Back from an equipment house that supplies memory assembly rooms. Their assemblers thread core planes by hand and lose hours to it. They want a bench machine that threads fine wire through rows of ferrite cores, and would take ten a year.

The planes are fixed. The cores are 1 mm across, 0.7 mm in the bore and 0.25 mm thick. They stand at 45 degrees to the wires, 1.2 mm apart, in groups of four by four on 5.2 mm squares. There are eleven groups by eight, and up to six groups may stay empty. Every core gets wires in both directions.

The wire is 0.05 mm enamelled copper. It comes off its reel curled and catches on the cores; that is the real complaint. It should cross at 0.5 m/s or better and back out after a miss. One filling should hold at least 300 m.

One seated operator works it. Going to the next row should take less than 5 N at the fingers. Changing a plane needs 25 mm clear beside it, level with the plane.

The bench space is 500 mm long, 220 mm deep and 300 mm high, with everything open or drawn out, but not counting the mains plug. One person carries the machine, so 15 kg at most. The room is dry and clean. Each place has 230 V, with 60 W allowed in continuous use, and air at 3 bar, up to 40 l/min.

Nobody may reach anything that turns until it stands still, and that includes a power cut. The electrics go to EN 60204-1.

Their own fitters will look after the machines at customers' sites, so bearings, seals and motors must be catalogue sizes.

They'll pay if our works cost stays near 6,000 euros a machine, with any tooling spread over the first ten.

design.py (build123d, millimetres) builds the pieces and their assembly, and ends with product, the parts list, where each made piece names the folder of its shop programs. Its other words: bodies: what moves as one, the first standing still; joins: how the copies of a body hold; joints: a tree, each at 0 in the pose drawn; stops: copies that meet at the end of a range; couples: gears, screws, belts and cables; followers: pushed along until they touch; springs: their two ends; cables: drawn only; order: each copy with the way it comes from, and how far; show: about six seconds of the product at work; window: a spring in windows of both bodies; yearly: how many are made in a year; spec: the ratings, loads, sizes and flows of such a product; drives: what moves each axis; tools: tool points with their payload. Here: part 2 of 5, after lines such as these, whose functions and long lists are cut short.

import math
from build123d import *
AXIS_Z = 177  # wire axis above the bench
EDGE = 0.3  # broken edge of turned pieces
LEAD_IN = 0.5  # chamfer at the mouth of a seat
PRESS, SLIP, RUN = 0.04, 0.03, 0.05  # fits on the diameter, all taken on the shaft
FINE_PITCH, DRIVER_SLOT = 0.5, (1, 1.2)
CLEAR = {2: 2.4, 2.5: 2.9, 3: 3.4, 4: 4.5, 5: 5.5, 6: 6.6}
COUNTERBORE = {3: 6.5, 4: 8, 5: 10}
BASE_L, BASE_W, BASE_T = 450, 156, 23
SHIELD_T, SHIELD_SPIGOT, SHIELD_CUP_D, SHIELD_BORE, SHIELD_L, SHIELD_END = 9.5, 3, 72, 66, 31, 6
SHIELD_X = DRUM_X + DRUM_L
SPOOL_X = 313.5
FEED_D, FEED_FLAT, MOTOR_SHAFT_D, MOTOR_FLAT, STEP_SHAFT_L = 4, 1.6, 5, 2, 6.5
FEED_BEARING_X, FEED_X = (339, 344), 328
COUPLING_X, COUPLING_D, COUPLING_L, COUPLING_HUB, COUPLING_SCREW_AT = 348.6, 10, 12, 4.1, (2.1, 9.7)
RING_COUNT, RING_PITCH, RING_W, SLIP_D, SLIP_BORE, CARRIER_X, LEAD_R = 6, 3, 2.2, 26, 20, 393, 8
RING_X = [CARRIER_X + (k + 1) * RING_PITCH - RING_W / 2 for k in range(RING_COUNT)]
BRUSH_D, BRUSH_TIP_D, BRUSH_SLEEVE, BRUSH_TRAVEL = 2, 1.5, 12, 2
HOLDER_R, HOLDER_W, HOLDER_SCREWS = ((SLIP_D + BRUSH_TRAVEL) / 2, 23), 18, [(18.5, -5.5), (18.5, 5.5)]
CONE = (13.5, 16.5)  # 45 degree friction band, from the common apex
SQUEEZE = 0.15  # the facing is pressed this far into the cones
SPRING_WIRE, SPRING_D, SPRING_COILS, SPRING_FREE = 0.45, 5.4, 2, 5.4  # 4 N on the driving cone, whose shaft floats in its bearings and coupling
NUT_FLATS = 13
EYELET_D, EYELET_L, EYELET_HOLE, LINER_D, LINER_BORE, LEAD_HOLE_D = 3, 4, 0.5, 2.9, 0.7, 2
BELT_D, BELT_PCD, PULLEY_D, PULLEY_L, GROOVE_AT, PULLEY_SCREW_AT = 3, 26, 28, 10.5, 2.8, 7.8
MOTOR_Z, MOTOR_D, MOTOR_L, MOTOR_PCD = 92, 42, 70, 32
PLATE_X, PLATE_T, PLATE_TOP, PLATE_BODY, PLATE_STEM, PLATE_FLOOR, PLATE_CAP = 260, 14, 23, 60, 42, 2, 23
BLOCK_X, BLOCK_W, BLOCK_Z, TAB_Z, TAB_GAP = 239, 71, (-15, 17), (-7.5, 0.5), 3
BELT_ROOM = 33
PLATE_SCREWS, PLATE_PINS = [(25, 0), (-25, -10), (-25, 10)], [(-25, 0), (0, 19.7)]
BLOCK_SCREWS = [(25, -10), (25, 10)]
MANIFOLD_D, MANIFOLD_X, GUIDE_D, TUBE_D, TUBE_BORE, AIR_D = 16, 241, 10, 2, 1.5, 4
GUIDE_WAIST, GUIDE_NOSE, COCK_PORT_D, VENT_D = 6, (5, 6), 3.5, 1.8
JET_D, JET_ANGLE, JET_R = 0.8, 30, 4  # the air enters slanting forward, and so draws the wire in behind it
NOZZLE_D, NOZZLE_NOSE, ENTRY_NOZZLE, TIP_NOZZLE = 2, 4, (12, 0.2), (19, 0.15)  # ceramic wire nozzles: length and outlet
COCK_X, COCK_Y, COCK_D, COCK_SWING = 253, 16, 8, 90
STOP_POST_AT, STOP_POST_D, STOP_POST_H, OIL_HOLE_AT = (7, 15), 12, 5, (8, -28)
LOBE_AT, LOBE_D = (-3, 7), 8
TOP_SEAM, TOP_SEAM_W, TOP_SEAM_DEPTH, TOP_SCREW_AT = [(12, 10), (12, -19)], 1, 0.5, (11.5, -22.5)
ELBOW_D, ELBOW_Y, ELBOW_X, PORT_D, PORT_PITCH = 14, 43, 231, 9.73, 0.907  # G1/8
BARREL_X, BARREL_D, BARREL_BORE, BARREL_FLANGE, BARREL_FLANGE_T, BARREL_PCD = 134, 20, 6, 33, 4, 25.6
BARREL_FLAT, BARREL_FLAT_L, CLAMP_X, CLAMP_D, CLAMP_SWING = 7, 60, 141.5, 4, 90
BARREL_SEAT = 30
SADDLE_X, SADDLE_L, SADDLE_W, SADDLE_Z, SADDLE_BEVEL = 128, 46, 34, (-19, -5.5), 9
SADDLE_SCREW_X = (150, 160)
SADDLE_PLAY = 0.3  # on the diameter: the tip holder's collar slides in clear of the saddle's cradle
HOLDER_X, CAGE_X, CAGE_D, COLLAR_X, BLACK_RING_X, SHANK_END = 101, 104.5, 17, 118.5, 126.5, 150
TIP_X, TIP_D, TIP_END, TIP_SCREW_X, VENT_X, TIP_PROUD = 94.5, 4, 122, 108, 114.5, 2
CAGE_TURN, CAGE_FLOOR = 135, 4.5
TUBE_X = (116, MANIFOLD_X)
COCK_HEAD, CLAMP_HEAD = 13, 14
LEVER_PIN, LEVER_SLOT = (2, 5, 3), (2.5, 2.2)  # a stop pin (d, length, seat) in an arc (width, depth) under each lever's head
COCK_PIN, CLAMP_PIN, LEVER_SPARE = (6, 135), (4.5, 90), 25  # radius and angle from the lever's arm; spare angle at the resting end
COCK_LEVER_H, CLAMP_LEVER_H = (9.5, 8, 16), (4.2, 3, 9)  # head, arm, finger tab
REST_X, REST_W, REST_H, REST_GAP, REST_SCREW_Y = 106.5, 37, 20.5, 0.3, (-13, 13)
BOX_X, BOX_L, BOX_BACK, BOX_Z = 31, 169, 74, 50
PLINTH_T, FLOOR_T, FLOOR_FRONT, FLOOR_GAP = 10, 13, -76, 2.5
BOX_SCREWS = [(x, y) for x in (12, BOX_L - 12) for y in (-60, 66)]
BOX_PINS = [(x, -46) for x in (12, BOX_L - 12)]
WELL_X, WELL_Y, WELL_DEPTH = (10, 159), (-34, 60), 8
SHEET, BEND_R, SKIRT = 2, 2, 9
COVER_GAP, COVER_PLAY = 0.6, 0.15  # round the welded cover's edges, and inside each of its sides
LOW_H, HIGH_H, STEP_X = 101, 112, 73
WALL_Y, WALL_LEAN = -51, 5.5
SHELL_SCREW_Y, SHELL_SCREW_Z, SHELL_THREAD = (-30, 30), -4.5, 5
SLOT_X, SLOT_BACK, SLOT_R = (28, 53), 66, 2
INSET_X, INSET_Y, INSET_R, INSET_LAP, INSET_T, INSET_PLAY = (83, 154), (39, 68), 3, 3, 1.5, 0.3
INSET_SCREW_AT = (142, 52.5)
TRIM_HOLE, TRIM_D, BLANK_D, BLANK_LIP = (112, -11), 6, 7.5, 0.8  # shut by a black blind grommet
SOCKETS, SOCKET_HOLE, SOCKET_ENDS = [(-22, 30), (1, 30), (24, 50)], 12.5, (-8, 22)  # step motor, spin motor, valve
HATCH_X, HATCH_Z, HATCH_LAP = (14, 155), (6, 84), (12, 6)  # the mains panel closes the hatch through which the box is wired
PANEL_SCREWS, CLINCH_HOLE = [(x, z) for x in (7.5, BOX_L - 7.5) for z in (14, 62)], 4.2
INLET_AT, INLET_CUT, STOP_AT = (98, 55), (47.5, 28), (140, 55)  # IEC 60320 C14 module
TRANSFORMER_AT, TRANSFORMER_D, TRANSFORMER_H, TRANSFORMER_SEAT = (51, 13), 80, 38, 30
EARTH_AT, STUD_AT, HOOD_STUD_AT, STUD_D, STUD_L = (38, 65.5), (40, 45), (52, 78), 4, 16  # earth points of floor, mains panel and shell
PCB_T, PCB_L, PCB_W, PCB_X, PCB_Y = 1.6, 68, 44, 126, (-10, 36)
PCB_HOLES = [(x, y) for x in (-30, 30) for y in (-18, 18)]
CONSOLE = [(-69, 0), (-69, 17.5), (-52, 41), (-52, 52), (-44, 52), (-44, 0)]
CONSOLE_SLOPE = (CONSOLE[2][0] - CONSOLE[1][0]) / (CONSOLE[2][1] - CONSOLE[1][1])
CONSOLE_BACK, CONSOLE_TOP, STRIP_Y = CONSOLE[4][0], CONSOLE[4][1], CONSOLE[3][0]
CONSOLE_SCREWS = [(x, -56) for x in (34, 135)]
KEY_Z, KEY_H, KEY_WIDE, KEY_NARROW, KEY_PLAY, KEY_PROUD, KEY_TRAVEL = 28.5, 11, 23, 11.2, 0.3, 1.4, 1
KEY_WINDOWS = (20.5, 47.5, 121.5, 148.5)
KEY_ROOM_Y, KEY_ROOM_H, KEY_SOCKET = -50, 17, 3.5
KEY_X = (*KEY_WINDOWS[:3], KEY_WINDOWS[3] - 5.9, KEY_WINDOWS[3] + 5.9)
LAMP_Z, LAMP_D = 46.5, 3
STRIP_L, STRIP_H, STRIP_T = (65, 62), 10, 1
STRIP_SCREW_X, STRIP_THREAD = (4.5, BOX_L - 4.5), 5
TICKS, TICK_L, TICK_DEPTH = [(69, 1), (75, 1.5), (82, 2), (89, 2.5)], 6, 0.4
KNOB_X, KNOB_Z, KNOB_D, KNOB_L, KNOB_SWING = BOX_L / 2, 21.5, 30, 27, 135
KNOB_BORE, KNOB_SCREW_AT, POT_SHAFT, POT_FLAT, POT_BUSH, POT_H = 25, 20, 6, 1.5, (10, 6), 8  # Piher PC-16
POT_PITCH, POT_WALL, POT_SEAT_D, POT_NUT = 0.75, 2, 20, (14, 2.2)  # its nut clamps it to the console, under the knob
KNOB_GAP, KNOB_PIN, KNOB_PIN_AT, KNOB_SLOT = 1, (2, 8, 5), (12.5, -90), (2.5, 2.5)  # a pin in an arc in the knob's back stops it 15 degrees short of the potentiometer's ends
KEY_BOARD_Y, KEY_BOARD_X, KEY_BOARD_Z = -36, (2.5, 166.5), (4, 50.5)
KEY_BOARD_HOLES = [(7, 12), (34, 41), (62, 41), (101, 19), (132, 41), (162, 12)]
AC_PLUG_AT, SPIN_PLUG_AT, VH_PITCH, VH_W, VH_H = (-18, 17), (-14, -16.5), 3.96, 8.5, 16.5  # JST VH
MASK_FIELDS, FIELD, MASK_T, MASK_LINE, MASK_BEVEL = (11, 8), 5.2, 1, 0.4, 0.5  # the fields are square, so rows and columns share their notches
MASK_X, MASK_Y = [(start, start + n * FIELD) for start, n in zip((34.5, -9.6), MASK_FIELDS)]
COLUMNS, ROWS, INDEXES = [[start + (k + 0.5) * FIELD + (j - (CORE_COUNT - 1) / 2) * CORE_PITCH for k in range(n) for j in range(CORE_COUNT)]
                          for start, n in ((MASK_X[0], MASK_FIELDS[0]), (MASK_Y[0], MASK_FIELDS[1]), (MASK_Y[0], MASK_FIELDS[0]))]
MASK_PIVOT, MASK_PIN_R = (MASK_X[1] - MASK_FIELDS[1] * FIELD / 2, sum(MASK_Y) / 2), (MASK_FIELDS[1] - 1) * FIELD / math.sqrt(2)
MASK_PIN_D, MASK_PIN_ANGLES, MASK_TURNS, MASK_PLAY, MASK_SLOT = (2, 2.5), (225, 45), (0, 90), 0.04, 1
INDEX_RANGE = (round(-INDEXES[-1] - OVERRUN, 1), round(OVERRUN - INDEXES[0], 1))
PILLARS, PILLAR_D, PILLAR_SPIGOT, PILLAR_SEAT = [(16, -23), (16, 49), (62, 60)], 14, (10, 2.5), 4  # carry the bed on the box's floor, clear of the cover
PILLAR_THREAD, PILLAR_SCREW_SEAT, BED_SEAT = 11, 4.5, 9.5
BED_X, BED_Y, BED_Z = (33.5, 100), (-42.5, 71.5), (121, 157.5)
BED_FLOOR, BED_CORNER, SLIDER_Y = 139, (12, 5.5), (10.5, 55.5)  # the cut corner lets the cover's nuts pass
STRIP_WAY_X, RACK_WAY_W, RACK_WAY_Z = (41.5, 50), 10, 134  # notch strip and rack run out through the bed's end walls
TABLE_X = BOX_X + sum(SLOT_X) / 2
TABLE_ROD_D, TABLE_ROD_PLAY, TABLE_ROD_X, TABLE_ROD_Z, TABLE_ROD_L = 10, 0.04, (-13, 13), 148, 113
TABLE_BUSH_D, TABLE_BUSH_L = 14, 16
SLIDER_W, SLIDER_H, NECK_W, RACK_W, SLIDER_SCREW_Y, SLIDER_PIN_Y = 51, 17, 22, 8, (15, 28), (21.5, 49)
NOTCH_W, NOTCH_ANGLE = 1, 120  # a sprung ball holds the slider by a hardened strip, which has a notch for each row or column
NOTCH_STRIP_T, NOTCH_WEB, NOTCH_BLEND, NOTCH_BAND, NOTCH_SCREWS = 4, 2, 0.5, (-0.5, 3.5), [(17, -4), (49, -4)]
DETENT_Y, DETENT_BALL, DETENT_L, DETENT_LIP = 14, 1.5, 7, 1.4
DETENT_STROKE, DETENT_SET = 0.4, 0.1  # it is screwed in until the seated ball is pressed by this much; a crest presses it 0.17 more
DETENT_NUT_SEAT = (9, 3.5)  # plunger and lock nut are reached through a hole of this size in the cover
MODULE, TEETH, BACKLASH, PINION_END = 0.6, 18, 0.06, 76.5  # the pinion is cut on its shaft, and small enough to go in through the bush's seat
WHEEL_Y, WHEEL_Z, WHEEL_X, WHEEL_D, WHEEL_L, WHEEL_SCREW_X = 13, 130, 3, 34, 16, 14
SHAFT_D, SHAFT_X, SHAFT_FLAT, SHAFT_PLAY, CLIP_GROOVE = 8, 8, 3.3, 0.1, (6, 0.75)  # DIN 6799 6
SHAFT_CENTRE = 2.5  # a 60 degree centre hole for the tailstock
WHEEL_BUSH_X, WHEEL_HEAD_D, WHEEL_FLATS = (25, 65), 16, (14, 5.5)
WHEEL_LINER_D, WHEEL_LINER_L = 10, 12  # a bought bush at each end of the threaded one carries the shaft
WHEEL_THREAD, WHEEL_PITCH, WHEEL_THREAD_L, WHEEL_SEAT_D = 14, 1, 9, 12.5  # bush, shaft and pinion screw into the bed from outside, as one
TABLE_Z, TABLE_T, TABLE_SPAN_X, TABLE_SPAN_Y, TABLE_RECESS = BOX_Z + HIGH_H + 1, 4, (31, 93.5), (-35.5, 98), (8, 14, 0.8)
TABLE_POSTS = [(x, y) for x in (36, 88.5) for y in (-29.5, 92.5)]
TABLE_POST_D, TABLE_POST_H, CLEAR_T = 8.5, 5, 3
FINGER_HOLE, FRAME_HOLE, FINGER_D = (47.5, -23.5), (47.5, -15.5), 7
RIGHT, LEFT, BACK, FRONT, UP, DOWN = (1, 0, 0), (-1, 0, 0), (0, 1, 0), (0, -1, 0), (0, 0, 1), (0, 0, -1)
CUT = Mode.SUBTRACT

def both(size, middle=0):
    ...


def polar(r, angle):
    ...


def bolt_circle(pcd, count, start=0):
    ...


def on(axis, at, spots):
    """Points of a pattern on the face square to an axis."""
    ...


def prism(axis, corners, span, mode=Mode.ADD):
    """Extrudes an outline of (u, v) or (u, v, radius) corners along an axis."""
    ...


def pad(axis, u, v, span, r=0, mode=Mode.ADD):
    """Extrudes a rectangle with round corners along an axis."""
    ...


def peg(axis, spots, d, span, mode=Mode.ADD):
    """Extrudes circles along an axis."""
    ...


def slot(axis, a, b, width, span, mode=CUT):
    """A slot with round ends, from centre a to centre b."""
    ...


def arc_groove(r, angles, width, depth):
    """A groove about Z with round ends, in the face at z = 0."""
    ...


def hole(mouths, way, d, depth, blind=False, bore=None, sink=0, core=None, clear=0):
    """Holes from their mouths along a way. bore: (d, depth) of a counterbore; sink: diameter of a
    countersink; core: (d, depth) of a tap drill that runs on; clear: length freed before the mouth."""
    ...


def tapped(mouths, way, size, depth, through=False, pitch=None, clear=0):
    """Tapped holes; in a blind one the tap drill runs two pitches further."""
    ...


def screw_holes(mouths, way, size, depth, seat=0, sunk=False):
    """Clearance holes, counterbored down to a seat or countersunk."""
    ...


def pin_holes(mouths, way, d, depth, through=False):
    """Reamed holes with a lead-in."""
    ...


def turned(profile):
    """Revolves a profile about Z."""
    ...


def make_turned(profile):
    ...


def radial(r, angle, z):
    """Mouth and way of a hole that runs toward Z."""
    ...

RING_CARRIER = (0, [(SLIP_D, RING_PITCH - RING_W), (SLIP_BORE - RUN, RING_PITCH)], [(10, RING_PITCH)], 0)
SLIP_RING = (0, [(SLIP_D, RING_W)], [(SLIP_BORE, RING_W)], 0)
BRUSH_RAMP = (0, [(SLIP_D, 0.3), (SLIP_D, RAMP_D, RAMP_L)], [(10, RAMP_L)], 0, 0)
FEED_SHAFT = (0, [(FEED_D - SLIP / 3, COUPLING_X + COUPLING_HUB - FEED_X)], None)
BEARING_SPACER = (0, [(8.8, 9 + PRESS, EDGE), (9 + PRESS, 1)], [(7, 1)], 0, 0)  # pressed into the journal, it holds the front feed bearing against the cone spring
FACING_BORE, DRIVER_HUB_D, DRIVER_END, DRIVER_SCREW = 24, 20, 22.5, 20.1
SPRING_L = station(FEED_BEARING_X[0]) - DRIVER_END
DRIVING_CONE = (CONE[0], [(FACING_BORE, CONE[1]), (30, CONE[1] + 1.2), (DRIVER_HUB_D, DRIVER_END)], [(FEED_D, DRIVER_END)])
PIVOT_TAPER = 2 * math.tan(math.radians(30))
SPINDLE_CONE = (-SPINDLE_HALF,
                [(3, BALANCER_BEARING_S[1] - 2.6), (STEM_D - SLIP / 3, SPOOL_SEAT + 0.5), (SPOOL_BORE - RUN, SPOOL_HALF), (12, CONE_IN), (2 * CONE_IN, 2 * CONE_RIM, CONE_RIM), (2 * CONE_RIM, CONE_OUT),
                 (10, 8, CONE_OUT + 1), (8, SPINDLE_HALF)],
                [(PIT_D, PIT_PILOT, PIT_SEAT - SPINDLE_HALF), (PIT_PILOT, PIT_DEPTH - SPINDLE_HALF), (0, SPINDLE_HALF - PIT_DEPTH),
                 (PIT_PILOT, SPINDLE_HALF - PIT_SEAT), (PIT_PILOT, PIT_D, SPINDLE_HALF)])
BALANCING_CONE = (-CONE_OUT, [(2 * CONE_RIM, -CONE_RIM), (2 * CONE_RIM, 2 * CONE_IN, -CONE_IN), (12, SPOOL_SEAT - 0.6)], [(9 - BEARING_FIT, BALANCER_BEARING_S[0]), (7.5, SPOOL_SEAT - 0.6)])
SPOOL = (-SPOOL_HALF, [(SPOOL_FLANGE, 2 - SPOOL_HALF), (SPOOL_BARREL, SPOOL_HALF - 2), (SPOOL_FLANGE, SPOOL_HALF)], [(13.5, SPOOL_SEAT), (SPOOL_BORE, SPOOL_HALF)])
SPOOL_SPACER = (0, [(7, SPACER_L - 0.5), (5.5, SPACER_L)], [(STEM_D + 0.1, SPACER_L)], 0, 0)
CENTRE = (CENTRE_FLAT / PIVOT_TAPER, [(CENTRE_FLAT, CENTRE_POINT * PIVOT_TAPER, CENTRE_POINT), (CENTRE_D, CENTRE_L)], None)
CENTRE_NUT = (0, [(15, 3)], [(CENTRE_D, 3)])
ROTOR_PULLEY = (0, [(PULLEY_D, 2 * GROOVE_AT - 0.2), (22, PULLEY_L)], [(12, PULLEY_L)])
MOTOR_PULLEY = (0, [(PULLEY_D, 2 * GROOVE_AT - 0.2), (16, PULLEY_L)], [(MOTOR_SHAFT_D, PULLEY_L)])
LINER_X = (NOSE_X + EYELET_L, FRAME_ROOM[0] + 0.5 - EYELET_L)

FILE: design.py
def make_ring_carrier():
    with BuildPart() as carrier:
        turned(RING_CARRIER)
        for k in range(RING_COUNT):
            slot("Z", polar(LEAD_R, 60 * k), polar(SLIP_BORE / 2, 60 * k), 2.2, (0, RING_PITCH))
    return carrier.part


def make_slip_ring():
    return make_turned(SLIP_RING)


def make_brush_ramp():
    return make_turned(BRUSH_RAMP)


def make_tube(d, bore, length):
    with BuildPart() as tube:
        peg("Z", [(0, 0)], d, (0, length))
        peg("Z", [(0, 0)], bore, (0, length), CUT)
    return tube.part


def make_wire_liner():
    return make_tube(LINER_D, LINER_BORE, LINER_X[1] - LINER_X[0])


def make_cone_spring():
    return make_tube(SPRING_D, SPRING_D - 2 * SPRING_WIRE, SPRING_L)


HOLDER_END = SHIELD_X + SHIELD_L - SHIELD_END


def make_brush_holder():
    with BuildPart() as holder:
        pad("Z", HOLDER_R, both(HOLDER_W), (CARRIER_X - HOLDER_END - 0.2, 0))
        hole([(HOLDER_R[1], 0, x - HOLDER_END) for x in RING_X], LEFT, BRUSH_D, HOLDER_R[1] - HOLDER_R[0])
        tapped(on("Z", 0, HOLDER_SCREWS), DOWN, 3, 8)
    return holder.part


def make_feed_shaft():
    with BuildPart() as shaft:
        turned(FEED_SHAFT)
        for x in (SPOOL_X + DRIVER_SCREW, COUPLING_X + COUPLING_SCREW_AT[0] + 0.2):
            pad("Z", both(FEED_D), (FEED_FLAT, FEED_D), both(4, x - FEED_X), mode=CUT)
    return shaft.part


def make_bearing_spacer():
    return make_turned(BEARING_SPACER)


def make_driving_cone():
    with BuildPart() as cone:
        turned(DRIVING_CONE)
        tapped(*radial(DRIVER_HUB_D / 2, 90, DRIVER_SCREW), 3, DRIVER_HUB_D / 2, through=True)
    return cone.part


def make_cone_facing():
    with BuildPart() as facing:
        with BuildSketch(Plane.XZ):
            Polygon((FACING_BORE / 2, CONE[0]), *[(z + SQUEEZE, z) for z in CONE], (FACING_BORE / 2, CONE[1]), align=None)
        revolve(axis=Axis.Z)
    return facing.part


def make_spindle_cone():
    return make_turned(SPINDLE_CONE)


def make_balancing_cone():
    return make_turned(BALANCING_CONE)


def make_spool():
    return make_turned(SPOOL)


def make_spool_spacer():
    return make_turned(SPOOL_SPACER)


def make_slotted(profile):
    d, top = profile[1][-1]
    with BuildPart() as screw:
        turned(profile)
        pad("Z", both(DRIVER_SLOT[0]), both(2 * d), (top - DRIVER_SLOT[1], top), mode=CUT)
    return screw.part


def make_centre():
    return make_slotted(CENTRE)


def make_centre_nut():
    with BuildPart() as nut:
        turned(CENTRE_NUT)
        pad("Z", both(NUT_FLATS), both(2 * NUT_FLATS), (0, 3), mode=Mode.INTERSECT)
    return nut.part


def make_pulley(profile):
    hub = profile[1][-1][0] / 2
    with BuildPart() as pulley:
        turned(profile)
        with BuildSketch(Plane.XZ):
            with Locations((BELT_PCD / 2 + BELT_D / 2, GROOVE_AT)):
                SlotCenterToCenter(BELT_D, BELT_D)
        revolve(axis=Axis.Z, mode=CUT)
        tapped(*radial(hub, 90, PULLEY_SCREW_AT), 3, hub, through=True)
    return pulley.part


def make_rotor_pulley():
    return make_pulley(ROTOR_PULLEY)


def make_motor_pulley():
    return make_pulley(MOTOR_PULLEY)


# ---------------------------------------------------------------- nose plate, front block and nozzle
BLOCK_L = PLATE_X - BLOCK_X
BARREL_BOLTS = bolt_circle(BARREL_PCD, 4)
COCK_PIN_AT, CLAMP_PIN_AT = polar(COCK_PIN[0], COCK_PIN[1] - 90), polar(*CLAMP_PIN)


def make_nose_plate():
    stem, body, w = PLATE_STEM / 2, PLATE_BODY / 2, BLOCK_W / 2
    low, cap = MOTOR_Z - AXIS_Z, BLOCK_Z[1] + 0.2
    side = [(stem, low - stem, 12), (stem, BLOCK_Z[0], 3.5), (body, BLOCK_Z[0]), (body, TAB_Z[0], 2.2), (w, TAB_Z[0]), (w, TAB_Z[1]), (body, TAB_Z[1], 2.2)]
    top = [(body, BLOCK_Z[1]), (PLATE_CAP, BLOCK_Z[1], 2.2), (PLATE_CAP, PLATE_TOP), (-w, PLATE_TOP), (-w, cap), (-body, cap, 2.2)]
    with BuildPart() as plate:
        prism("X", side + top + [(-c[0], *c[1:]) for c in side[::-1]], (0, PLATE_T))
        slot("X", (0, 0), (0, low), BELT_ROOM, (PLATE_FLOOR, PLATE_T))
        pin_holes([(0, 0, 0)], RIGHT, MANIFOLD_D + 0.1, PLATE_FLOOR, through=True)
        screw_holes(on("X", 0, PLATE_SCREWS), RIGHT, 4, PLATE_T, 5)
        pin_holes(on("X", PLATE_T, PLATE_PINS), LEFT, 3, 6)
        tapped(on("X", 0, BLOCK_SCREWS), RIGHT, 4, PLATE_T, through=True)
        tapped([(*STOP_POST_AT, PLATE_TOP)], DOWN, 4, 6.2)
        hole([(*OIL_HOLE_AT, PLATE_TOP)], DOWN, 5, 2, blind=True)
        slot("Z", *TOP_SEAM, TOP_SEAM_W, (PLATE_TOP - TOP_SEAM_DEPTH, PLATE_TOP))
        tapped([(*TOP_SCREW_AT, PLATE_TOP)], DOWN, 2, 5)
    return plate.part


def make_front_block():
    x, inner, w = COCK_X - BLOCK_X, PLATE_BODY / 2 + 0.15, BLOCK_W / 2
    with BuildPart() as block:
        pad("X", both(BLOCK_W), BLOCK_Z, (0, BLOCK_L))
        for s in (-1, 1):
            for z0, z1 in ((BLOCK_Z[0], TAB_Z[0] - 0.15), (TAB_Z[1] + 0.15, BLOCK_Z[1])):
                prism("X", [(s * inner, z0, 2.4), (s * w, z0), (s * w, z1), (s * inner, z1, 2.4)], (BLOCK_L, BLOCK_L + PLATE_T - 0.2))
        pad("X", (-BLOCK_W, -inner), (TAB_Z[0] - 0.15, TAB_Z[1] + 0.15), (BLOCK_L - TAB_GAP, BLOCK_L), 2.4, CUT)
        pin_holes([(0, 0, 0)], RIGHT, MANIFOLD_D, BLOCK_L, through=True)
        pin_holes([(x + COCK_PIN_AT[0], COCK_Y + COCK_PIN_AT[1], BLOCK_Z[1])], DOWN, LEVER_PIN[0], LEVER_PIN[2])
        screw_holes(on("X", 0, BLOCK_SCREWS), RIGHT, 4, BLOCK_L, 6)
        tapped(on("X", 0, BARREL_BOLTS), RIGHT, 2.5, 6)
        pin_holes([(x, COCK_Y, BLOCK_Z[1])], DOWN, COCK_D, BLOCK_Z[1] - BLOCK_Z[0], through=True)
        tapped([(x, w, 0)], FRONT, PORT_D, 7, pitch=PORT_PITCH)
        hole([(x, w, 0)], FRONT, AIR_D, w)
    return block.part


AIR_Z, GUIDE_L = COCK_X - MANIFOLD_X, PLATE_X - MANIFOLD_X
GUIDE_RINGS = (AIR_Z - 4.6, AIR_Z + 4.6)
GUIDE_STEP = 1  # the front half is wider, so that the rear seal clears the air inlet on its way in
MANIFOLD = (0, [(MANIFOLD_D + PRESS, GUIDE_L + 1.5)], [(GUIDE_D + GUIDE_STEP, AIR_Z + 2.2), (GUIDE_D + GUIDE_STEP, GUIDE_D, AIR_Z + 3.2), (GUIDE_D, GUIDE_L), (7.5, GUIDE_L + 1.5)], LEAD_IN)
GUIDE_LAND, GUIDE_GROOVE = GUIDE_D - RUN, 7.6
JET_SLOPE, FLANK_Z = math.tan(math.radians(JET_ANGLE)), GUIDE_RINGS[0] + 2  # the air groove's front flank stands square to the jet
JET_MOUTH, JET_WAY = (0, JET_R, FLANK_Z + ((GUIDE_LAND + GUIDE_STEP) / 2 - JET_R) * JET_SLOPE), (0, *polar(-1, 90 - JET_ANGLE))
JET_L = (JET_R - 0.2) / math.sin(math.radians(JET_ANGLE))
GUIDE_HEAD = (-GUIDE_NOSE[1],
              [(GUIDE_NOSE[0], 0), (GUIDE_LAND + GUIDE_STEP, GUIDE_RINGS[0] - 1), (GUIDE_GROOVE + GUIDE_STEP, GUIDE_RINGS[0] + 1), (GUIDE_LAND + GUIDE_STEP, FLANK_Z),
               (GUIDE_LAND + GUIDE_STEP, GUIDE_WAIST, FLANK_Z + (GUIDE_LAND + GUIDE_STEP - GUIDE_WAIST) / 2 * JET_SLOPE), (GUIDE_WAIST, AIR_Z + 2.2),
               (GUIDE_LAND, GUIDE_RINGS[1] - 1), (GUIDE_GROOVE, GUIDE_RINGS[1] + 1), (GUIDE_LAND, GUIDE_L)],
              [(TUBE_D + RUN, 0), (TUBE_BORE, GUIDE_L - ENTRY_NOZZLE[0] + NOZZLE_NOSE), (NOZZLE_D + RUN, GUIDE_L)])
COCK_RINGS, COCK_LAND, COCK_GROOVE, COCK_SPIGOT = (-7, 7), COCK_D - SLIP, 6.4, 6
COCK_CLIP_Z = BLOCK_Z[0] - 0.8
COCK_PLUG = (BLOCK_Z[0] - 3, [(COCK_LAND, COCK_CLIP_Z), (6, COCK_CLIP_Z + 0.75), (COCK_LAND, COCK_RINGS[0] - 0.7), (COCK_GROOVE, COCK_RINGS[0] + 0.7), (COCK_LAND, COCK_RINGS[1] - 0.7),
                              (COCK_GROOVE, COCK_RINGS[1] + 0.7), (COCK_LAND, BLOCK_Z[1] + 0.1), (COCK_SPIGOT + PRESS, BLOCK_Z[1] + 6.1)], None)  # the spigot is knurled
BARREL_L = BLOCK_X - BARREL_X
BARREL = (0, [(BARREL_D, BARREL_L - BARREL_FLANGE_T), (BARREL_FLANGE, BARREL_L), (MANIFOLD_D - SLIP, MANIFOLD_X - BARREL_X)], [(BARREL_BORE, BARREL_SEAT), (7, MANIFOLD_X - BARREL_X)])
RING_GROOVE = both(1.6, BLACK_RING_X - HOLDER_X)
TIP_HOLDER = (0, [(8, CAGE_X - HOLDER_X), (CAGE_D, COLLAR_X - HOLDER_X), (BARREL_D, RING_GROOVE[0]), (17, RING_GROOVE[1]), (BARREL_D - SADDLE_PLAY, BARREL_X - HOLDER_X), (BARREL_BORE - SLIP, SHANK_END - HOLDER_X)],
              [(TIP_D, TIP_END + 1 - HOLDER_X), (2.5, SHANK_END - HOLDER_X)], LEAD_IN)
TIP_L, TIP_BORE, TIP_MOUTH = TIP_END - TIP_X, NOZZLE_D + RUN, 3  # a 60 degree mouth gathers the free end of the guide tube
TIP = (TIP_PROUD, [(2.3, TIP_D - SLIP, 5.5), (TIP_D - SLIP, TIP_L)],
       [(TUBE_BORE, NOZZLE_NOSE), (TIP_BORE, TIP_L - (TIP_MOUTH - TIP_BORE) / PIVOT_TAPER), (TIP_BORE, TIP_MOUTH, TIP_L)], 0)
CLAMP_TIP = (BARREL_BORE - SLIP) / 2
CLAMP_LEVER_Z = BARREL_FLAT + 0.3
CLAMP_SCREW = (CLAMP_TIP, [(CLAMP_D, CLAMP_LEVER_Z), (CLAMP_D + PRESS, CLAMP_LEVER_Z + 3)], None)  # the spigot is knurled


def make_manifold():
    with BuildPart() as manifold:
        turned(MANIFOLD)
        hole(*radial(MANIFOLD_D / 2 + 0.1, 90, AIR_Z), AIR_D, MANIFOLD_D / 2)
    return manifold.part


def make_guide_head():
    with BuildPart() as head:
        turned(GUIDE_HEAD)
        hole([JET_MOUTH], JET_WAY, JET_D, JET_L, blind=True, clear=0.2)
    return head.part


def make_guide_tube():
    return make_tube(TUBE_D, TUBE_BORE, TUBE_X[1] - TUBE_X[0])


def make_cock_plug():
    with BuildPart() as plug:
        turned(COCK_PLUG)
        hole(*radial(COCK_D / 2, 90, 0), COCK_PORT_D, COCK_D)
    return plug.part


def stop_arc(pin, swing):
    """Radius and end angles of the arc under a lever, whose end meets the pin after a swing (positive to the left)."""
    r, angle = pin
    play = math.degrees((LEVER_SLOT[0] - LEVER_PIN[0]) / 2 / r)
    return r, sorted((angle - swing + math.copysign(play, swing), angle + math.copysign(LEVER_SPARE, swing)))


COCK_ARC, CLAMP_ARC = stop_arc(COCK_PIN, -COCK_SWING), stop_arc(CLAMP_PIN, CLAMP_SWING)


def make_lever(head_d, length, flank, tip_w, height, tab, socket, arc):
    """A lever along +X with a round head, a tapered arm and a finger tab (length, width).
    flank: y of the arm's +Y side at the tip; socket: (d, depth) under the head."""
    r = head_d / 2
    with BuildPart() as lever:
        peg("Z", [(0, 0)], head_d, (0, height[0]))
        prism("Z", [(0, 1 - r), (length - tab[0], flank - tip_w), (length, flank - tip_w), (length, flank), (length - tab[0], flank), (0, r - 1)], (0, height[1]))
        pad("Z", (length - tab[0], length), both(tab[1], flank - tip_w / 2), (0, height[2]))
        hole([(0, 0, 0)], UP, socket[0], socket[1], sink=socket[0] + 2 * EDGE)
        arc_groove(*arc, *LEVER_SLOT)
    return lever.part


def make_cock_lever():
    return make_lever(COCK_HEAD, 51, PLATE_X - COCK_X, 6, COCK_LEVER_H, (12, 6), (COCK_SPIGOT, 6.5), COCK_ARC)


def make_clamp_lever():
    return make_lever(CLAMP_HEAD, 46.5, 2, 4, CLAMP_LEVER_H, (12, 4), (CLAMP_D, 3.2), CLAMP_ARC)


def make_stop_post():
    with BuildPart() as post:
        peg("Z", [(0, 0)], STOP_POST_D, (0, STOP_POST_H))
        slot("Z", (0, 0), LOBE_AT, LOBE_D, (0, STOP_POST_H), Mode.ADD)
        screw_holes([(0, 0, STOP_POST_H)], DOWN, 4, STOP_POST_H)
    return post.part


def make_barrel():
    with BuildPart() as barrel:
        turned(BARREL)
        pad("Z", (-BARREL_D, -BARREL_FLAT), both(BARREL_D), (0, BARREL_FLAT_L), mode=CUT)
        tapped(*radial(BARREL_FLAT, 180, CLAMP_X - BARREL_X), CLAMP_D, BARREL_FLAT, through=True)
        pin_holes([(-BARREL_FLAT, CLAMP_PIN_AT[1], CLAMP_X + CLAMP_PIN_AT[0] - BARREL_X)], RIGHT, LEVER_PIN[0], LEVER_PIN[2])
        tapped([(BARREL_D / 2, 0, x - BARREL_X) for x in SADDLE_SCREW_X], LEFT, 3, BARREL_D / 2, through=True)
        screw_holes(on("Z", BARREL_L, BARREL_BOLTS), DOWN, 2.5, BARREL_FLANGE_T)
    return barrel.part


def make_saddle():
    low, edge, w, b = *SADDLE_Z, SADDLE_W / 2, SADDLE_BEVEL
    with BuildPart() as saddle:
        prism("X", [(-w, low), (w, low), (w, edge), (11, -0.5), (-11, -0.5), (-w, edge)], (0, SADDLE_L))
        peg("X", [(0, 0)], BARREL_D, (0, SADDLE_L), CUT)
        prism("Y", [(SADDLE_L - b, low), (SADDLE_L, low), (SADDLE_L, low + b - 2)], both(SADDLE_W), CUT)
        screw_holes([(x - SADDLE_X, 0, low) for x in SADDLE_SCREW_X], UP, 3, -low, 3.2)
    return saddle.part


def make_tip_holder():
    with BuildPart() as holder:
        turned(TIP_HOLDER)
        pad("X", both(5), (VENT_X - 3 - HOLDER_X, COLLAR_X - 0.5 - HOLDER_X), both(CAGE_D), 1.6, CUT)
        for s in (-1, 1):
            pad("Y", both(5), (CAGE_X + 2.5 - HOLDER_X, COLLAR_X - 0.5 - HOLDER_X), sorted((s * CAGE_FLOOR, s * CAGE_D)), 1.6, CUT)
        tapped(*radial(CAGE_D / 2, 0, TIP_SCREW_X - HOLDER_X), 3, CAGE_D / 2, through=True)
    return holder.part


def make_tip():
    with BuildPart() as tip:
        turned(TIP)
        hole(*radial(TIP_D / 2, 0, VENT_X - TIP_X), VENT_D, TIP_D)
    return tip.part


def make_clamp_screw():
    return make_slotted(CLAMP_SCREW)


REST_L, REST_DROP = SADDLE_X - REST_GAP - REST_X, AXIS_Z - BOX_Z - LOW_H


def make_nose_rest():
    w = REST_W / 2
    with BuildPart() as rest:
        prism("X", [(-w, 0), (w, 0), (w, REST_H), (12, REST_H + 3), (-12, REST_H + 3), (-w, REST_H)], (0, REST_L))
        peg("X", [(0, REST_DROP)], BARREL_D + 2, (0, REST_L), CUT)
        tapped([(REST_L / 2, y, 0) for y in REST_SCREW_Y], UP, 4, 10)
    return rest.part


# ---------------------------------------------------------------- control box
LEAN = math.tan(math.radians(WALL_LEAN))
REBATE, NOTCH_Y, NOTCH_Z = SHEET + COVER_PLAY, CONSOLE_BACK + COVER_GAP, CONSOLE_TOP + COVER_GAP
DETENT_Z = sum(NOTCH_BAND) / 2
LEFT_HOLES = [(WHEEL_Y, WHEEL_Z - BOX_Z, WHEEL_HEAD_D + 1), (DETENT_Y, TABLE_ROD_Z + DETENT_Z - BOX_Z, DETENT_NUT_SEAT[0])]
KNOB_PIN_SPOT = [middle + v for middle, v in zip((KNOB_X, KNOB_Z), polar(*KNOB_PIN_AT))]
STRIP_SCREWS = [(x, LAMP_Z) for x in STRIP_SCREW_X]
PCB_BOSSES = [(PCB_X + u, y + v) for y in PCB_Y for u, v in PCB_HOLES]
REST_BOLTS = [(REST_X + REST_L / 2 - BOX_X, y) for y in REST_SCREW_Y]


def make_plinth():
    with BuildPart() as plinth:
        pad("Z", (0, BOX_L), (-BASE_W / 2, BOX_BACK), (0, PLINTH_T))
        pad("Z", (22, BOX_L - 22), (-58, 56), (0, PLINTH_T), 11, CUT)
        screw_holes(on("Z", 0, BOX_SCREWS), UP, 5, PLINTH_T)
        hole(on("Z", 0, BOX_PINS), UP, CLEAR[4], PLINTH_T)
    return plinth.part


def make_box_floor():
    with BuildPart() as floor:
        pad("Z", (0, BOX_L), (FLOOR_FRONT, BOX_BACK), (-FLOOR_T, 0))
        for x in (both(10, REBATE - 5), both(10, BOX_L - REBATE + 5)):
            pad("Z", x, (CONSOLE_BACK - 3.5, BOX_BACK + 5), (-SKIRT - COVER_GAP, 0), 3.3, CUT)
        pad("Z", (0, BOX_L), (BOX_BACK - SHEET - COVER_GAP, BOX_BACK), (-SKIRT - COVER_GAP, 0), mode=CUT)
        for x in ((0, 4), (BOX_L - 4, BOX_L)):
            pad("Z", x, (FLOOR_FRONT, BOX_BACK), (-FLOOR_T, FLOOR_GAP - FLOOR_T), mode=CUT)
        with BuildSketch(Plane.XY.offset(-WELL_DEPTH)) as well:
            with Locations((sum(WELL_X) / 2, sum(WELL_Y) / 2)):
                Rectangle(WELL_X[1] - WELL_X[0], WELL_Y[1] - WELL_Y[0])
            with Locations(*PCB_BOSSES):
                Circle(4.5, mode=CUT)
            with Locations(*PILLARS):
                Circle(PILLAR_D / 2 + 1, mode=CUT)
            offset(amount=-3.3)
            offset(amount=3.3)
        extrude(amount=WELL_DEPTH, mode=CUT)
        tapped(on("Z", 0, PCB_BOSSES), DOWN, 3, 7)
        tapped(on("Z", -FLOOR_T, BOX_SCREWS), UP, 5, FLOOR_T, through=True)
        tapped(on("Z", -WELL_DEPTH, [TRANSFORMER_AT]), DOWN, 5, FLOOR_T, through=True)
        tapped(on("Z", 0, [EARTH_AT]), DOWN, 4, 8)
        pin_holes(on("Z", -FLOOR_T, BOX_PINS), UP, 4, 8)
        hole(on("Z", 0, PILLARS), DOWN, PILLAR_SPIGOT[0], PILLAR_SEAT, sink=PILLAR_SPIGOT[0] + 2 * EDGE)
        screw_holes(on("Z", -FLOOR_T, PILLARS), UP, 4, FLOOR_T, PILLAR_SCREW_SEAT)
        screw_holes(on("Z", -FLOOR_T, CONSOLE_SCREWS), UP, 4, FLOOR_T, 5)
        for x, way in ((REBATE, RIGHT), (BOX_L - REBATE, LEFT)):
            tapped([(x, y, SHELL_SCREW_Z) for y in SHELL_SCREW_Y], way, 3, SHELL_THREAD)
    return floor.part


def box_section(inset, low, stretch=1):
    """The box seen from the front, inset from its outside."""
    outer, inner = BEND_R + SHEET - inset, BEND_R + inset
    high, deck = (low + (h - inset - low) * stretch for h in (HIGH_H, LOW_H))
    return [(inset, low), (BOX_L - inset, low), (BOX_L - inset, deck, outer), (STEP_X - inset, deck, inner), (STEP_X - inset, high, outer), (inset, high, outer)]


def shell_front(z):
    """Where the shell's front edge meets the leaning front wall."""
    return WALL_Y + SHEET + LEAN * (z - CONSOLE_TOP)


def make_box_shell():
    back = BOX_BACK - SHEET
    with BuildPart() as shell:
        prism("Y", box_section(0, -SKIRT), (WALL_Y, back))
        prism("Y", box_section(SHEET, -SKIRT), (WALL_Y, back), CUT)
        prism("X", [(WALL_Y - 1, -SKIRT), (NOTCH_Y, -SKIRT), (NOTCH_Y, NOTCH_Z), (shell_front(NOTCH_Z), NOTCH_Z),
                    (shell_front(HIGH_H), HIGH_H), (WALL_Y - 1, HIGH_H)], (0, BOX_L), CUT)
        pad("Z", SLOT_X, (WALL_Y - 5, SLOT_BACK), (LOW_H, HIGH_H), SLOT_R, CUT)
        pad("Z", INSET_X, INSET_Y, (0, LOW_H), INSET_R, CUT)
        hole(on("Z", LOW_H, [TRIM_HOLE]), DOWN, TRIM_D, SHEET)
        screw_holes(on("Z", LOW_H, REST_BOLTS), DOWN, 4, SHEET)
        for x, way in ((0, RIGHT), (BOX_L, LEFT)):
            screw_holes([(x, y, SHELL_SCREW_Z) for y in SHELL_SCREW_Y], way, 3, SHEET)
        for y, z, d in LEFT_HOLES:
            hole([(0, y, z)], RIGHT, d, SHEET)
        hole(on("X", BOX_L, SOCKETS), LEFT, SOCKET_HOLE, SHEET)
        hole(on("X", BOX_L, [HOOD_STUD_AT]), LEFT, STUD_D, SHEET)
    return shell.part


def make_box_front():
    with BuildPart() as front:
        corners = box_section(0, NOTCH_Z, 1 / math.cos(math.radians(WALL_LEAN)))
        prism("Y", [(x, z - CONSOLE_TOP, *r) for x, z, *r in corners], (-SHEET, 0))
    return front.part


def make_box_back():
    with BuildPart() as back:
        prism("Y", box_section(0, -SKIRT), (0, SHEET))
        pad("Y", HATCH_X, HATCH_Z, (0, SHEET), 4, CUT)
        hole(on("Y", 0, PANEL_SCREWS), BACK, CLINCH_HOLE, SHEET)
    return back.part


def grown(span, by):
    return span[0] - by, span[1] + by

def make_mains_panel():
    with BuildPart() as panel:
        pad("Y", grown(HATCH_X, HATCH_LAP[0]), grown(HATCH_Z, HATCH_LAP[1]), (0, SHEET), 3)
        pad("Y", both(INLET_CUT[0], INLET_AT[0]), both(INLET_CUT[1], INLET_AT[1]), (0, SHEET), 1, CUT)
        hole(on("Y", 0, [STOP_AT]), BACK, 16.2, SHEET)
        hole(on("Y", 0, [STUD_AT]), BACK, STUD_D, SHEET)
        screw_holes(on("Y", 0, PANEL_SCREWS), BACK, 3, SHEET)
    return panel.part


def make_inset_floor():  # closes the deck under the inset
    with BuildPart() as floor:
        pad("Z", grown(INSET_X, INSET_LAP), grown(INSET_Y, INSET_LAP), (0, SHEET), INSET_R)
        tapped([(*INSET_SCREW_AT, SHEET)], DOWN, 2, SHEET, through=True)
    return floor.part


def make_inset():
    with BuildPart() as inset:
        pad("Z", grown(INSET_X, -INSET_PLAY), grown(INSET_Y, -INSET_PLAY), (0, INSET_T), INSET_R)
        screw_holes([(*INSET_SCREW_AT, INSET_T)], DOWN, 2, INSET_T)
    return inset.part


def make_console():
    with BuildPart() as console:
        prism("X", CONSOLE, (0, BOX_L))
        peg("Y", KEY_BOARD_HOLES, 7, (CONSOLE_BACK, KEY_BOARD_Y))
        for x in ((6, 62), (BOX_L - 62, BOX_L - 6)):
            pad("Y", x, both(KEY_ROOM_H, KEY_Z), (KEY_ROOM_Y, CONSOLE_BACK), 4.5, CUT)
        for x in KEY_WINDOWS:
            pad("Y", both(KEY_WIDE + 2 * KEY_PLAY, x), both(KEY_H + 2 * KEY_PLAY, KEY_Z), (CONSOLE[0][0], CONSOLE_BACK), 2.1, CUT)
        peg("Y", [(KNOB_X, KNOB_Z)], KNOB_D + 1.5, (CONSOLE[0][0], STRIP_Y), CUT)
        hole([(KNOB_X, STRIP_Y, KNOB_Z)], BACK, POT_BUSH[0] + 0.5, CONSOLE_BACK - STRIP_Y, bore=(POT_SEAT_D, CONSOLE_BACK - POT_WALL - STRIP_Y))
        pin_holes(on("Y", STRIP_Y, [KNOB_PIN_SPOT]), BACK, KNOB_PIN[0], KNOB_PIN[2])
        hole([(x, STRIP_Y, LAMP_Z) for x in KEY_X], BACK, LAMP_D, CONSOLE_BACK - STRIP_Y)
        tapped(on("Y", STRIP_Y, STRIP_SCREWS), BACK, 2, STRIP_THREAD)
        for x, width in TICKS:
            slot("Y", *[(x, z) for z in both(TICK_L, LAMP_Z)], width, (STRIP_Y, STRIP_Y + TICK_DEPTH))
        tapped(on("Y", KEY_BOARD_Y, KEY_BOARD_HOLES), FRONT, 3, 7)
        tapped(on("Z", 0, CONSOLE_SCREWS), UP, 4, 10)
    return console.part


def make_lamp_strip(x0, length):
    with BuildPart() as strip:
        pad("Y", (0, length), both(STRIP_H), (-STRIP_T, 0))
        for places, d in ((KEY_X, LAMP_D + 0.3), (STRIP_SCREW_X, CLEAR[2])):
            peg("Y", [(x - x0, 0) for x in places if x0 < x < x0 + length], d, (-STRIP_T, 0), CUT)
    return strip.part


def make_left_lamp_strip():
    return make_lamp_strip(0, STRIP_L[0])


def make_right_lamp_strip():
    return make_lamp_strip(BOX_L - STRIP_L[1], STRIP_L[1])


KEY_BACK = CONSOLE_BACK - 1


def make_key(width):
    face = CONSOLE[1][0] + CONSOLE_SLOPE * (KEY_Z - CONSOLE[1][1]) - KEY_PROUD - KEY_BACK
    with BuildPart() as key:
        pad("Y", both(width), both(KEY_H), (face - KEY_H, 0), 1.9)
        split(bisect_by=Plane((0, face, 0), z_dir=(0, 1, -CONSOLE_SLOPE)))
        hole([(0, 0, 0)], FRONT, KEY_SOCKET, 4)
    return key.part


def make_wide_key():
    return make_key(KEY_WIDE)


def make_narrow_key():
    return make_key(KEY_NARROW)


KNOB = (0, [(KNOB_D, KNOB_L)], [(POT_SHAFT, KNOB_BORE), (0, KNOB_L)], 0.8)
KNOB_ARC = KNOB_PIN_AT[0], both(2 * KNOB_SWING - math.degrees((KNOB_SLOT[0] - KNOB_PIN[0]) / KNOB_PIN_AT[0]), KNOB_PIN_AT[1])


def make_knob():
    with BuildPart() as knob:
        turned(KNOB)
        tapped(*radial(KNOB_D / 2, -90, KNOB_SCREW_AT), 3, KNOB_D / 2, through=True)
        arc_groove(*KNOB_ARC, *KNOB_SLOT)
    return knob.part


def make_power_board(plug_at, ways):
    with BuildPart() as board:
        pad("Z", both(PCB_L), both(PCB_W), (0, PCB_T))
        peg("Z", PCB_HOLES, 3.2, (0, PCB_T), CUT)
        peg("Z", [(plug_at[0] + (k - (ways - 1) / 2) * VH_PITCH, plug_at[1]) for k in range(ways)], 1.7, (0, PCB_T), CUT)
    return board.part


def make_supply_board():
    return make_power_board(AC_PLUG_AT, 2)


def make_drive_board():
    return make_power_board(SPIN_PLUG_AT, 4)


def make_key_board():
    with BuildPart() as board:
        pad("Z", KEY_BOARD_X, KEY_BOARD_Z, (0, PCB_T))
        peg("Z", KEY_BOARD_HOLES, 3.2, (0, PCB_T), CUT)
    return board.part


# ---------------------------------------------------------------- table
PINION_R = MODULE * TEETH / 2
PINION_X = WHEEL_BUSH_X[1] + SHAFT_PLAY
CLIP_X = WHEEL_BUSH_X[0] - SHAFT_PLAY - CLIP_GROOVE[1]
TABLE_ROD = (0, [(TABLE_ROD_D - TABLE_ROD_PLAY, TABLE_ROD_L)], None, LEAD_IN)
JOURNAL_D, PINION_D, SHAFT_L = SHAFT_D - RUN, 2 * (PINION_R + MODULE), PINION_END - SHAFT_X
WHEEL_SHAFT = (0, [(JOURNAL_D - 2 * LEAD_IN, JOURNAL_D, LEAD_IN), (JOURNAL_D, CLIP_X - SHAFT_X), (CLIP_GROOVE[0], CLIP_X + CLIP_GROOVE[1] - SHAFT_X), (JOURNAL_D, PINION_X - SHAFT_X),
                   (PINION_D, SHAFT_L - LEAD_IN), (PINION_D, PINION_D - 2 * LEAD_IN, SHAFT_L)], [(SHAFT_CENTRE, 0, SHAFT_CENTRE * math.sqrt(3) / 2), (0, SHAFT_L)], 0)
WHEEL_HEAD_L, WHEEL_BUSH_L = BED_X[0] - WHEEL_BUSH_X[0], WHEEL_BUSH_X[1] - WHEEL_BUSH_X[0]
WHEEL_THREAD_Z = (WHEEL_HEAD_L + 2 * WHEEL_PITCH, WHEEL_HEAD_L + WHEEL_THREAD_L)
WHEEL_BUSH = (0, [(WHEEL_HEAD_D, WHEEL_HEAD_L), (WHEEL_SEAT_D, WHEEL_THREAD_Z[0]), (WHEEL_THREAD, WHEEL_THREAD_Z[1]), (WHEEL_SEAT_D - SLIP, WHEEL_BUSH_L)], [(WHEEL_LINER_D, WHEEL_BUSH_L)], LEAD_IN)
PILLAR_H = BED_Z[0] - BOX_Z
PILLAR = (-PILLAR_SPIGOT[1], [(PILLAR_SPIGOT[0] - SLIP, 0), (PILLAR_D, PILLAR_H), (PILLAR_SPIGOT[0] - SLIP, PILLAR_H + PILLAR_SPIGOT[1])], None)
PILLAR_SPOTS = [(BOX_X + x - TABLE_X, y) for x, y in PILLARS]
NOTCHES = [DETENT_Y + y for y in INDEXES]
NOTCH_STRIP_Y = grown((NOTCHES[0], NOTCHES[-1]), 0.9 * NOTCH_W)
NOTCH_DEPTH = NOTCH_W / 2 / math.tan(math.radians(NOTCH_ANGLE / 2))
DETENT_X = NOTCH_DEPTH - SLIDER_W / 2 - NOTCH_STRIP_T - DETENT_BALL / 2 / math.sin(math.radians(NOTCH_ANGLE / 2))
DETENT_RANGE = (-DETENT_SET, round(DETENT_STROKE - DETENT_SET, 2))
DETENT_FACE = DETENT_X + DETENT_BALL / 2 - DETENT_RANGE[1]
HAND_WHEEL = (0, [(WHEEL_D, WHEEL_L)], [(0, SHAFT_X - WHEEL_X - 1), (SHAFT_D, WHEEL_L)], 0.8)
TABLE_POST = (0, [(TABLE_POST_D, TABLE_POST_H)], [(CLEAR[4], TABLE_POST_H)])
BED_ORIGIN = (TABLE_X, 0, TABLE_ROD_Z)
BED_ROOM_Y = (SLIDER_Y[0] + INDEX_RANGE[0], SLIDER_Y[1] + INDEX_RANGE[1])
WHEEL_SEAT_AT, WHEEL_TAP_L = (BED_X[0] - TABLE_X, WHEEL_Y, WHEEL_Z - TABLE_ROD_Z), WHEEL_THREAD_L + 2 * WHEEL_PITCH
ROD_SCREW_Y = (BED_ROOM_Y[1] + BED_Y[1]) / 2
RACK_LINE = WHEEL_Z + PINION_R - TABLE_ROD_Z
RACK_GAPS = [WHEEL_Y + k * math.pi * MODULE for k in range(-5, 27)]


def make_table_bed():
    bx, bz = (lambda *xs: [x - TABLE_X for x in xs]), (lambda *zs: [z - TABLE_ROD_Z for z in zs])
    (left, right), (wall, _), (low, top, floor), (front, back) = bx(*BED_X), bx(*STRIP_WAY_X), bz(*BED_Z, BED_FLOOR), BED_Y
    with BuildPart() as bed:
        prism("Z", [(left, front, 2), (right, front, 2), (right, back, 2), (left + BED_CORNER[0], back), (left, back - BED_CORNER[1])], (low, top))
        pad("Z", (wall, right), BED_ROOM_Y, (floor, top), mode=CUT)
        pad("Z", bx(*STRIP_WAY_X), BED_Y, (floor, top), mode=CUT)
        pad("Z", both(RACK_WAY_W), BED_Y, (*bz(RACK_WAY_Z), top), mode=CUT)
        for y, way in zip(BED_Y, (BACK, FRONT)):
            pin_holes([(x, y, 0) for x in TABLE_ROD_X], way, TABLE_ROD_D, 10, through=True)
        tapped([WHEEL_SEAT_AT], RIGHT, WHEEL_THREAD, WHEEL_TAP_L, pitch=WHEEL_PITCH)
        pin_holes([WHEEL_SEAT_AT], RIGHT, WHEEL_SEAT_D, PINION_END + 2 - BED_X[0])
        tapped([(x, ROD_SCREW_Y, top) for x in TABLE_ROD_X], DOWN, 3, top, through=True)
        hole([(left, DETENT_Y, DETENT_Z)], RIGHT, 3, wall - left, bore=DETENT_NUT_SEAT)
        hole(on("Z", low, PILLAR_SPOTS), UP, PILLAR_SPIGOT[0], PILLAR_SEAT, sink=PILLAR_SPIGOT[0] + 2 * EDGE)
        screw_holes(on("Z", floor, PILLAR_SPOTS), DOWN, 4, floor - low, BED_SEAT)
    return bed.part


def make_table_pillar():
    with BuildPart() as pillar:
        turned(PILLAR)
        for z, way in zip(grown((0, PILLAR_H), PILLAR_SPIGOT[1]), (UP, DOWN)):
            tapped([(0, 0, z)], way, 4, PILLAR_THREAD)
    return pillar.part


def make_table_rod():
    return make_turned(TABLE_ROD)


def make_slider():
    flank = math.tan(math.radians(20))
    gap = (math.pi * MODULE / 2 + BACKLASH) / 2
    root, tip = gap - 1.25 * MODULE * flank, gap + MODULE * flank
    with BuildPart() as slider:
        pad("Y", both(SLIDER_W), both(SLIDER_H), SLIDER_Y)
        pad("Y", both(NECK_W), (0, TABLE_Z - TABLE_ROD_Z), SLIDER_Y)
        pad("Y", both(RACK_W), (RACK_LINE - MODULE, -SLIDER_H / 2), (RACK_GAPS[0], RACK_GAPS[-1]))
        for y in RACK_GAPS:
            prism("X", [(y - tip, RACK_LINE - MODULE), (y + tip, RACK_LINE - MODULE), (y + root, RACK_LINE + 1.25 * MODULE), (y - root, RACK_LINE + 1.25 * MODULE)], both(RACK_W), CUT)
        for y, way in zip(SLIDER_Y, (BACK, FRONT)):
            pin_holes([(x, y, 0) for x in TABLE_ROD_X], way, TABLE_BUSH_D, 30, through=True)
        tapped([(0, y, TABLE_Z - TABLE_ROD_Z) for y in SLIDER_SCREW_Y], DOWN, 3, 8)
        pin_holes([(0, y, TABLE_Z - TABLE_ROD_Z) for y in SLIDER_PIN_Y], DOWN, 3, 6)
        tapped(on("X", -SLIDER_W / 2, NOTCH_SCREWS), RIGHT, 3, 4.2)  # ends short of the bushes' seats
    return slider.part


def make_notch_strip():
    face, (step, top), low = -NOTCH_STRIP_T, NOTCH_BAND, -SLIDER_H / 2
    with BuildPart() as strip:
        prism("Y", [(0, low), (0, top), (face, top), (face, step), (-NOTCH_WEB, step, NOTCH_BLEND), (-NOTCH_WEB, low)], NOTCH_STRIP_Y)
        screw_holes(on("X", -NOTCH_WEB, NOTCH_SCREWS), RIGHT, 3, NOTCH_WEB)
        with BuildSketch(Plane.XY.offset(step)):
            with Locations(*[(face, y) for y in NOTCHES]):
                Polygon((0, -NOTCH_W / 2), (NOTCH_DEPTH, 0), (0, NOTCH_W / 2), align=None)
        extrude(amount=top - step, mode=CUT)
    return strip.part


def tooth_gap(angle):
    """The corners of one involute tooth gap, flank by flank."""
    pressure = math.radians(20)
    base, root = PINION_R * math.cos(pressure), PINION_R - 1.25 * MODULE
    involute = lambda r: math.tan(math.acos(base / r)) - math.acos(base / r)
    half = lambda r: math.degrees((math.pi * MODULE / 2 + BACKLASH) / 2 / PINION_R - involute(PINION_R) + involute(max(r, base)))
    radii = [base + (PINION_R + 1.25 * MODULE - base) * (k / 4) ** 1.5 for k in range(5)]
    return [[polar(r, angle + s * half(r)) for r in (root, *radii)] for s in (-1, 1)]


def make_wheel_shaft():
    with BuildPart() as shaft:
        turned(WHEEL_SHAFT)
        with BuildSketch(Plane.XY.offset(PINION_X - SHAFT_X)):
            for k in range(TEETH):
                flanks = tooth_gap(360 * (k + 0.5) / TEETH)
                with BuildLine():
                    for flank in flanks:
                        Line(*flank[:2])
                        Spline(*flank[1:])
                    for end in (0, -1):
                        Line(flanks[0][end], flanks[1][end])
                make_face()
        extrude(amount=PINION_END - PINION_X, mode=CUT)
        pad("Z", both(SHAFT_D), (SHAFT_FLAT, SHAFT_D), both(7, WHEEL_SCREW_X - SHAFT_X), mode=CUT)
    return shaft.part


def make_wheel_bush():
    with BuildPart() as bush:
        turned(WHEEL_BUSH)
        for s in (-1, 1):  # for a spanner
            pad("Z", sorted((s * WHEEL_FLATS[0] / 2, s * WHEEL_HEAD_D)), both(WHEEL_HEAD_D), (0, WHEEL_FLATS[1]), mode=CUT)
    return bush.part


def make_hand_wheel():
    with BuildPart() as wheel:
        turned(HAND_WHEEL)
        tapped(*radial(WHEEL_D / 2, 90, WHEEL_SCREW_X - WHEEL_X), 4, WHEEL_D / 2, through=True)
    return wheel.part


def off_slider(x):
    """Table sizes along X, counted from the slider's middle."""
    return [v - TABLE_X for v in x]


def on_diagonal(angle, beyond=0):
    """The middle of a corner field of the mask's square, or a place beyond it."""
    u, v = polar(MASK_PIN_R + beyond, angle)
    return MASK_PIVOT[0] + u - TABLE_X, MASK_PIVOT[1] + v


POST_SPOTS = [(x - TABLE_X, y) for x, y in TABLE_POSTS]
PIN_SPOTS = [on_diagonal(angle) for angle in MASK_PIN_ANGLES]
MASK_SLOTS = [[on_diagonal(MASK_PIN_ANGLES[0] + turn, end) for end in both(MASK_SLOT)] for turn in MASK_TURNS]
MASK_HOLES = [on_diagonal(MASK_PIN_ANGLES[1] + turn) for turn in MASK_TURNS]
PIN_FIELDS = [on_diagonal(angle + turn) for angle in MASK_PIN_ANGLES for turn in MASK_TURNS]


def make_table_frame():
    x, y, (rim_x, rim_y, depth) = off_slider(TABLE_SPAN_X), TABLE_SPAN_Y, TABLE_RECESS
    with BuildPart() as frame:
        pad("Z", x, y, (0, TABLE_T), 1)
        pad("Z", (x[0] + rim_x, x[1] - rim_x), (y[0] + rim_y, y[1] - rim_y), (TABLE_T - depth, TABLE_T), 3.5, CUT)
        tapped(on("Z", TABLE_T, POST_SPOTS), DOWN, 4, TABLE_T, through=True)
        screw_holes([(0, v, TABLE_T - depth) for v in SLIDER_SCREW_Y], DOWN, 3, TABLE_T)
        pin_holes([(0, v, 0) for v in SLIDER_PIN_Y], UP, 3, TABLE_T, through=True)
        hole([(FRAME_HOLE[0] - TABLE_X, FRAME_HOLE[1], TABLE_T - depth)], DOWN, FINGER_D, TABLE_T, sink=FINGER_D + 2 * EDGE)
    return frame.part


def make_table_post():
    return make_turned(TABLE_POST)


def make_clear_plate():
    with BuildPart() as plate:
        pad("Z", off_slider(TABLE_SPAN_X), TABLE_SPAN_Y, (0, CLEAR_T), 1)
        screw_holes(on("Z", CLEAR_T, POST_SPOTS), DOWN, 4, CLEAR_T)
        hole([(FINGER_HOLE[0] - TABLE_X, FINGER_HOLE[1], CLEAR_T)], DOWN, FINGER_D, CLEAR_T)
        hole([(0, y, CLEAR_T) for y in SLIDER_SCREW_Y], DOWN, COUNTERBORE[3], CLEAR_T)  # under the mask, so that the levelled table top comes off in one
        for spot, d in zip(PIN_SPOTS, MASK_PIN_D):
            hole([(*spot, CLEAR_T)], DOWN, d + RUN, CLEAR_T)
    return plate.part


def mask_lines():
    """The grooves between the mask's fields, end to end."""
    x, y = off_slider(MASK_X), MASK_Y
    across = [x[0] + (x[1] - x[0]) * k / MASK_FIELDS[0] for k in range(1, MASK_FIELDS[0])]
    rows = [y[0] + (y[1] - y[0]) * k / MASK_FIELDS[1] for k in range(1, MASK_FIELDS[1])]
    return [((u, y[0]), (u, y[1])) for u in across] + [((x[0], v), (x[1], v)) for v in rows]


def core_seats():
    """Middle and angle of each core's seat; the four fields for the pins have none."""
    return [(x, y, 45 if (i + j) % 2 else -45) for j, y in enumerate(ROWS) for i, x in enumerate(off_slider(COLUMNS))
            if all(math.dist((x, y), field) > FIELD / 2 for field in PIN_FIELDS)]
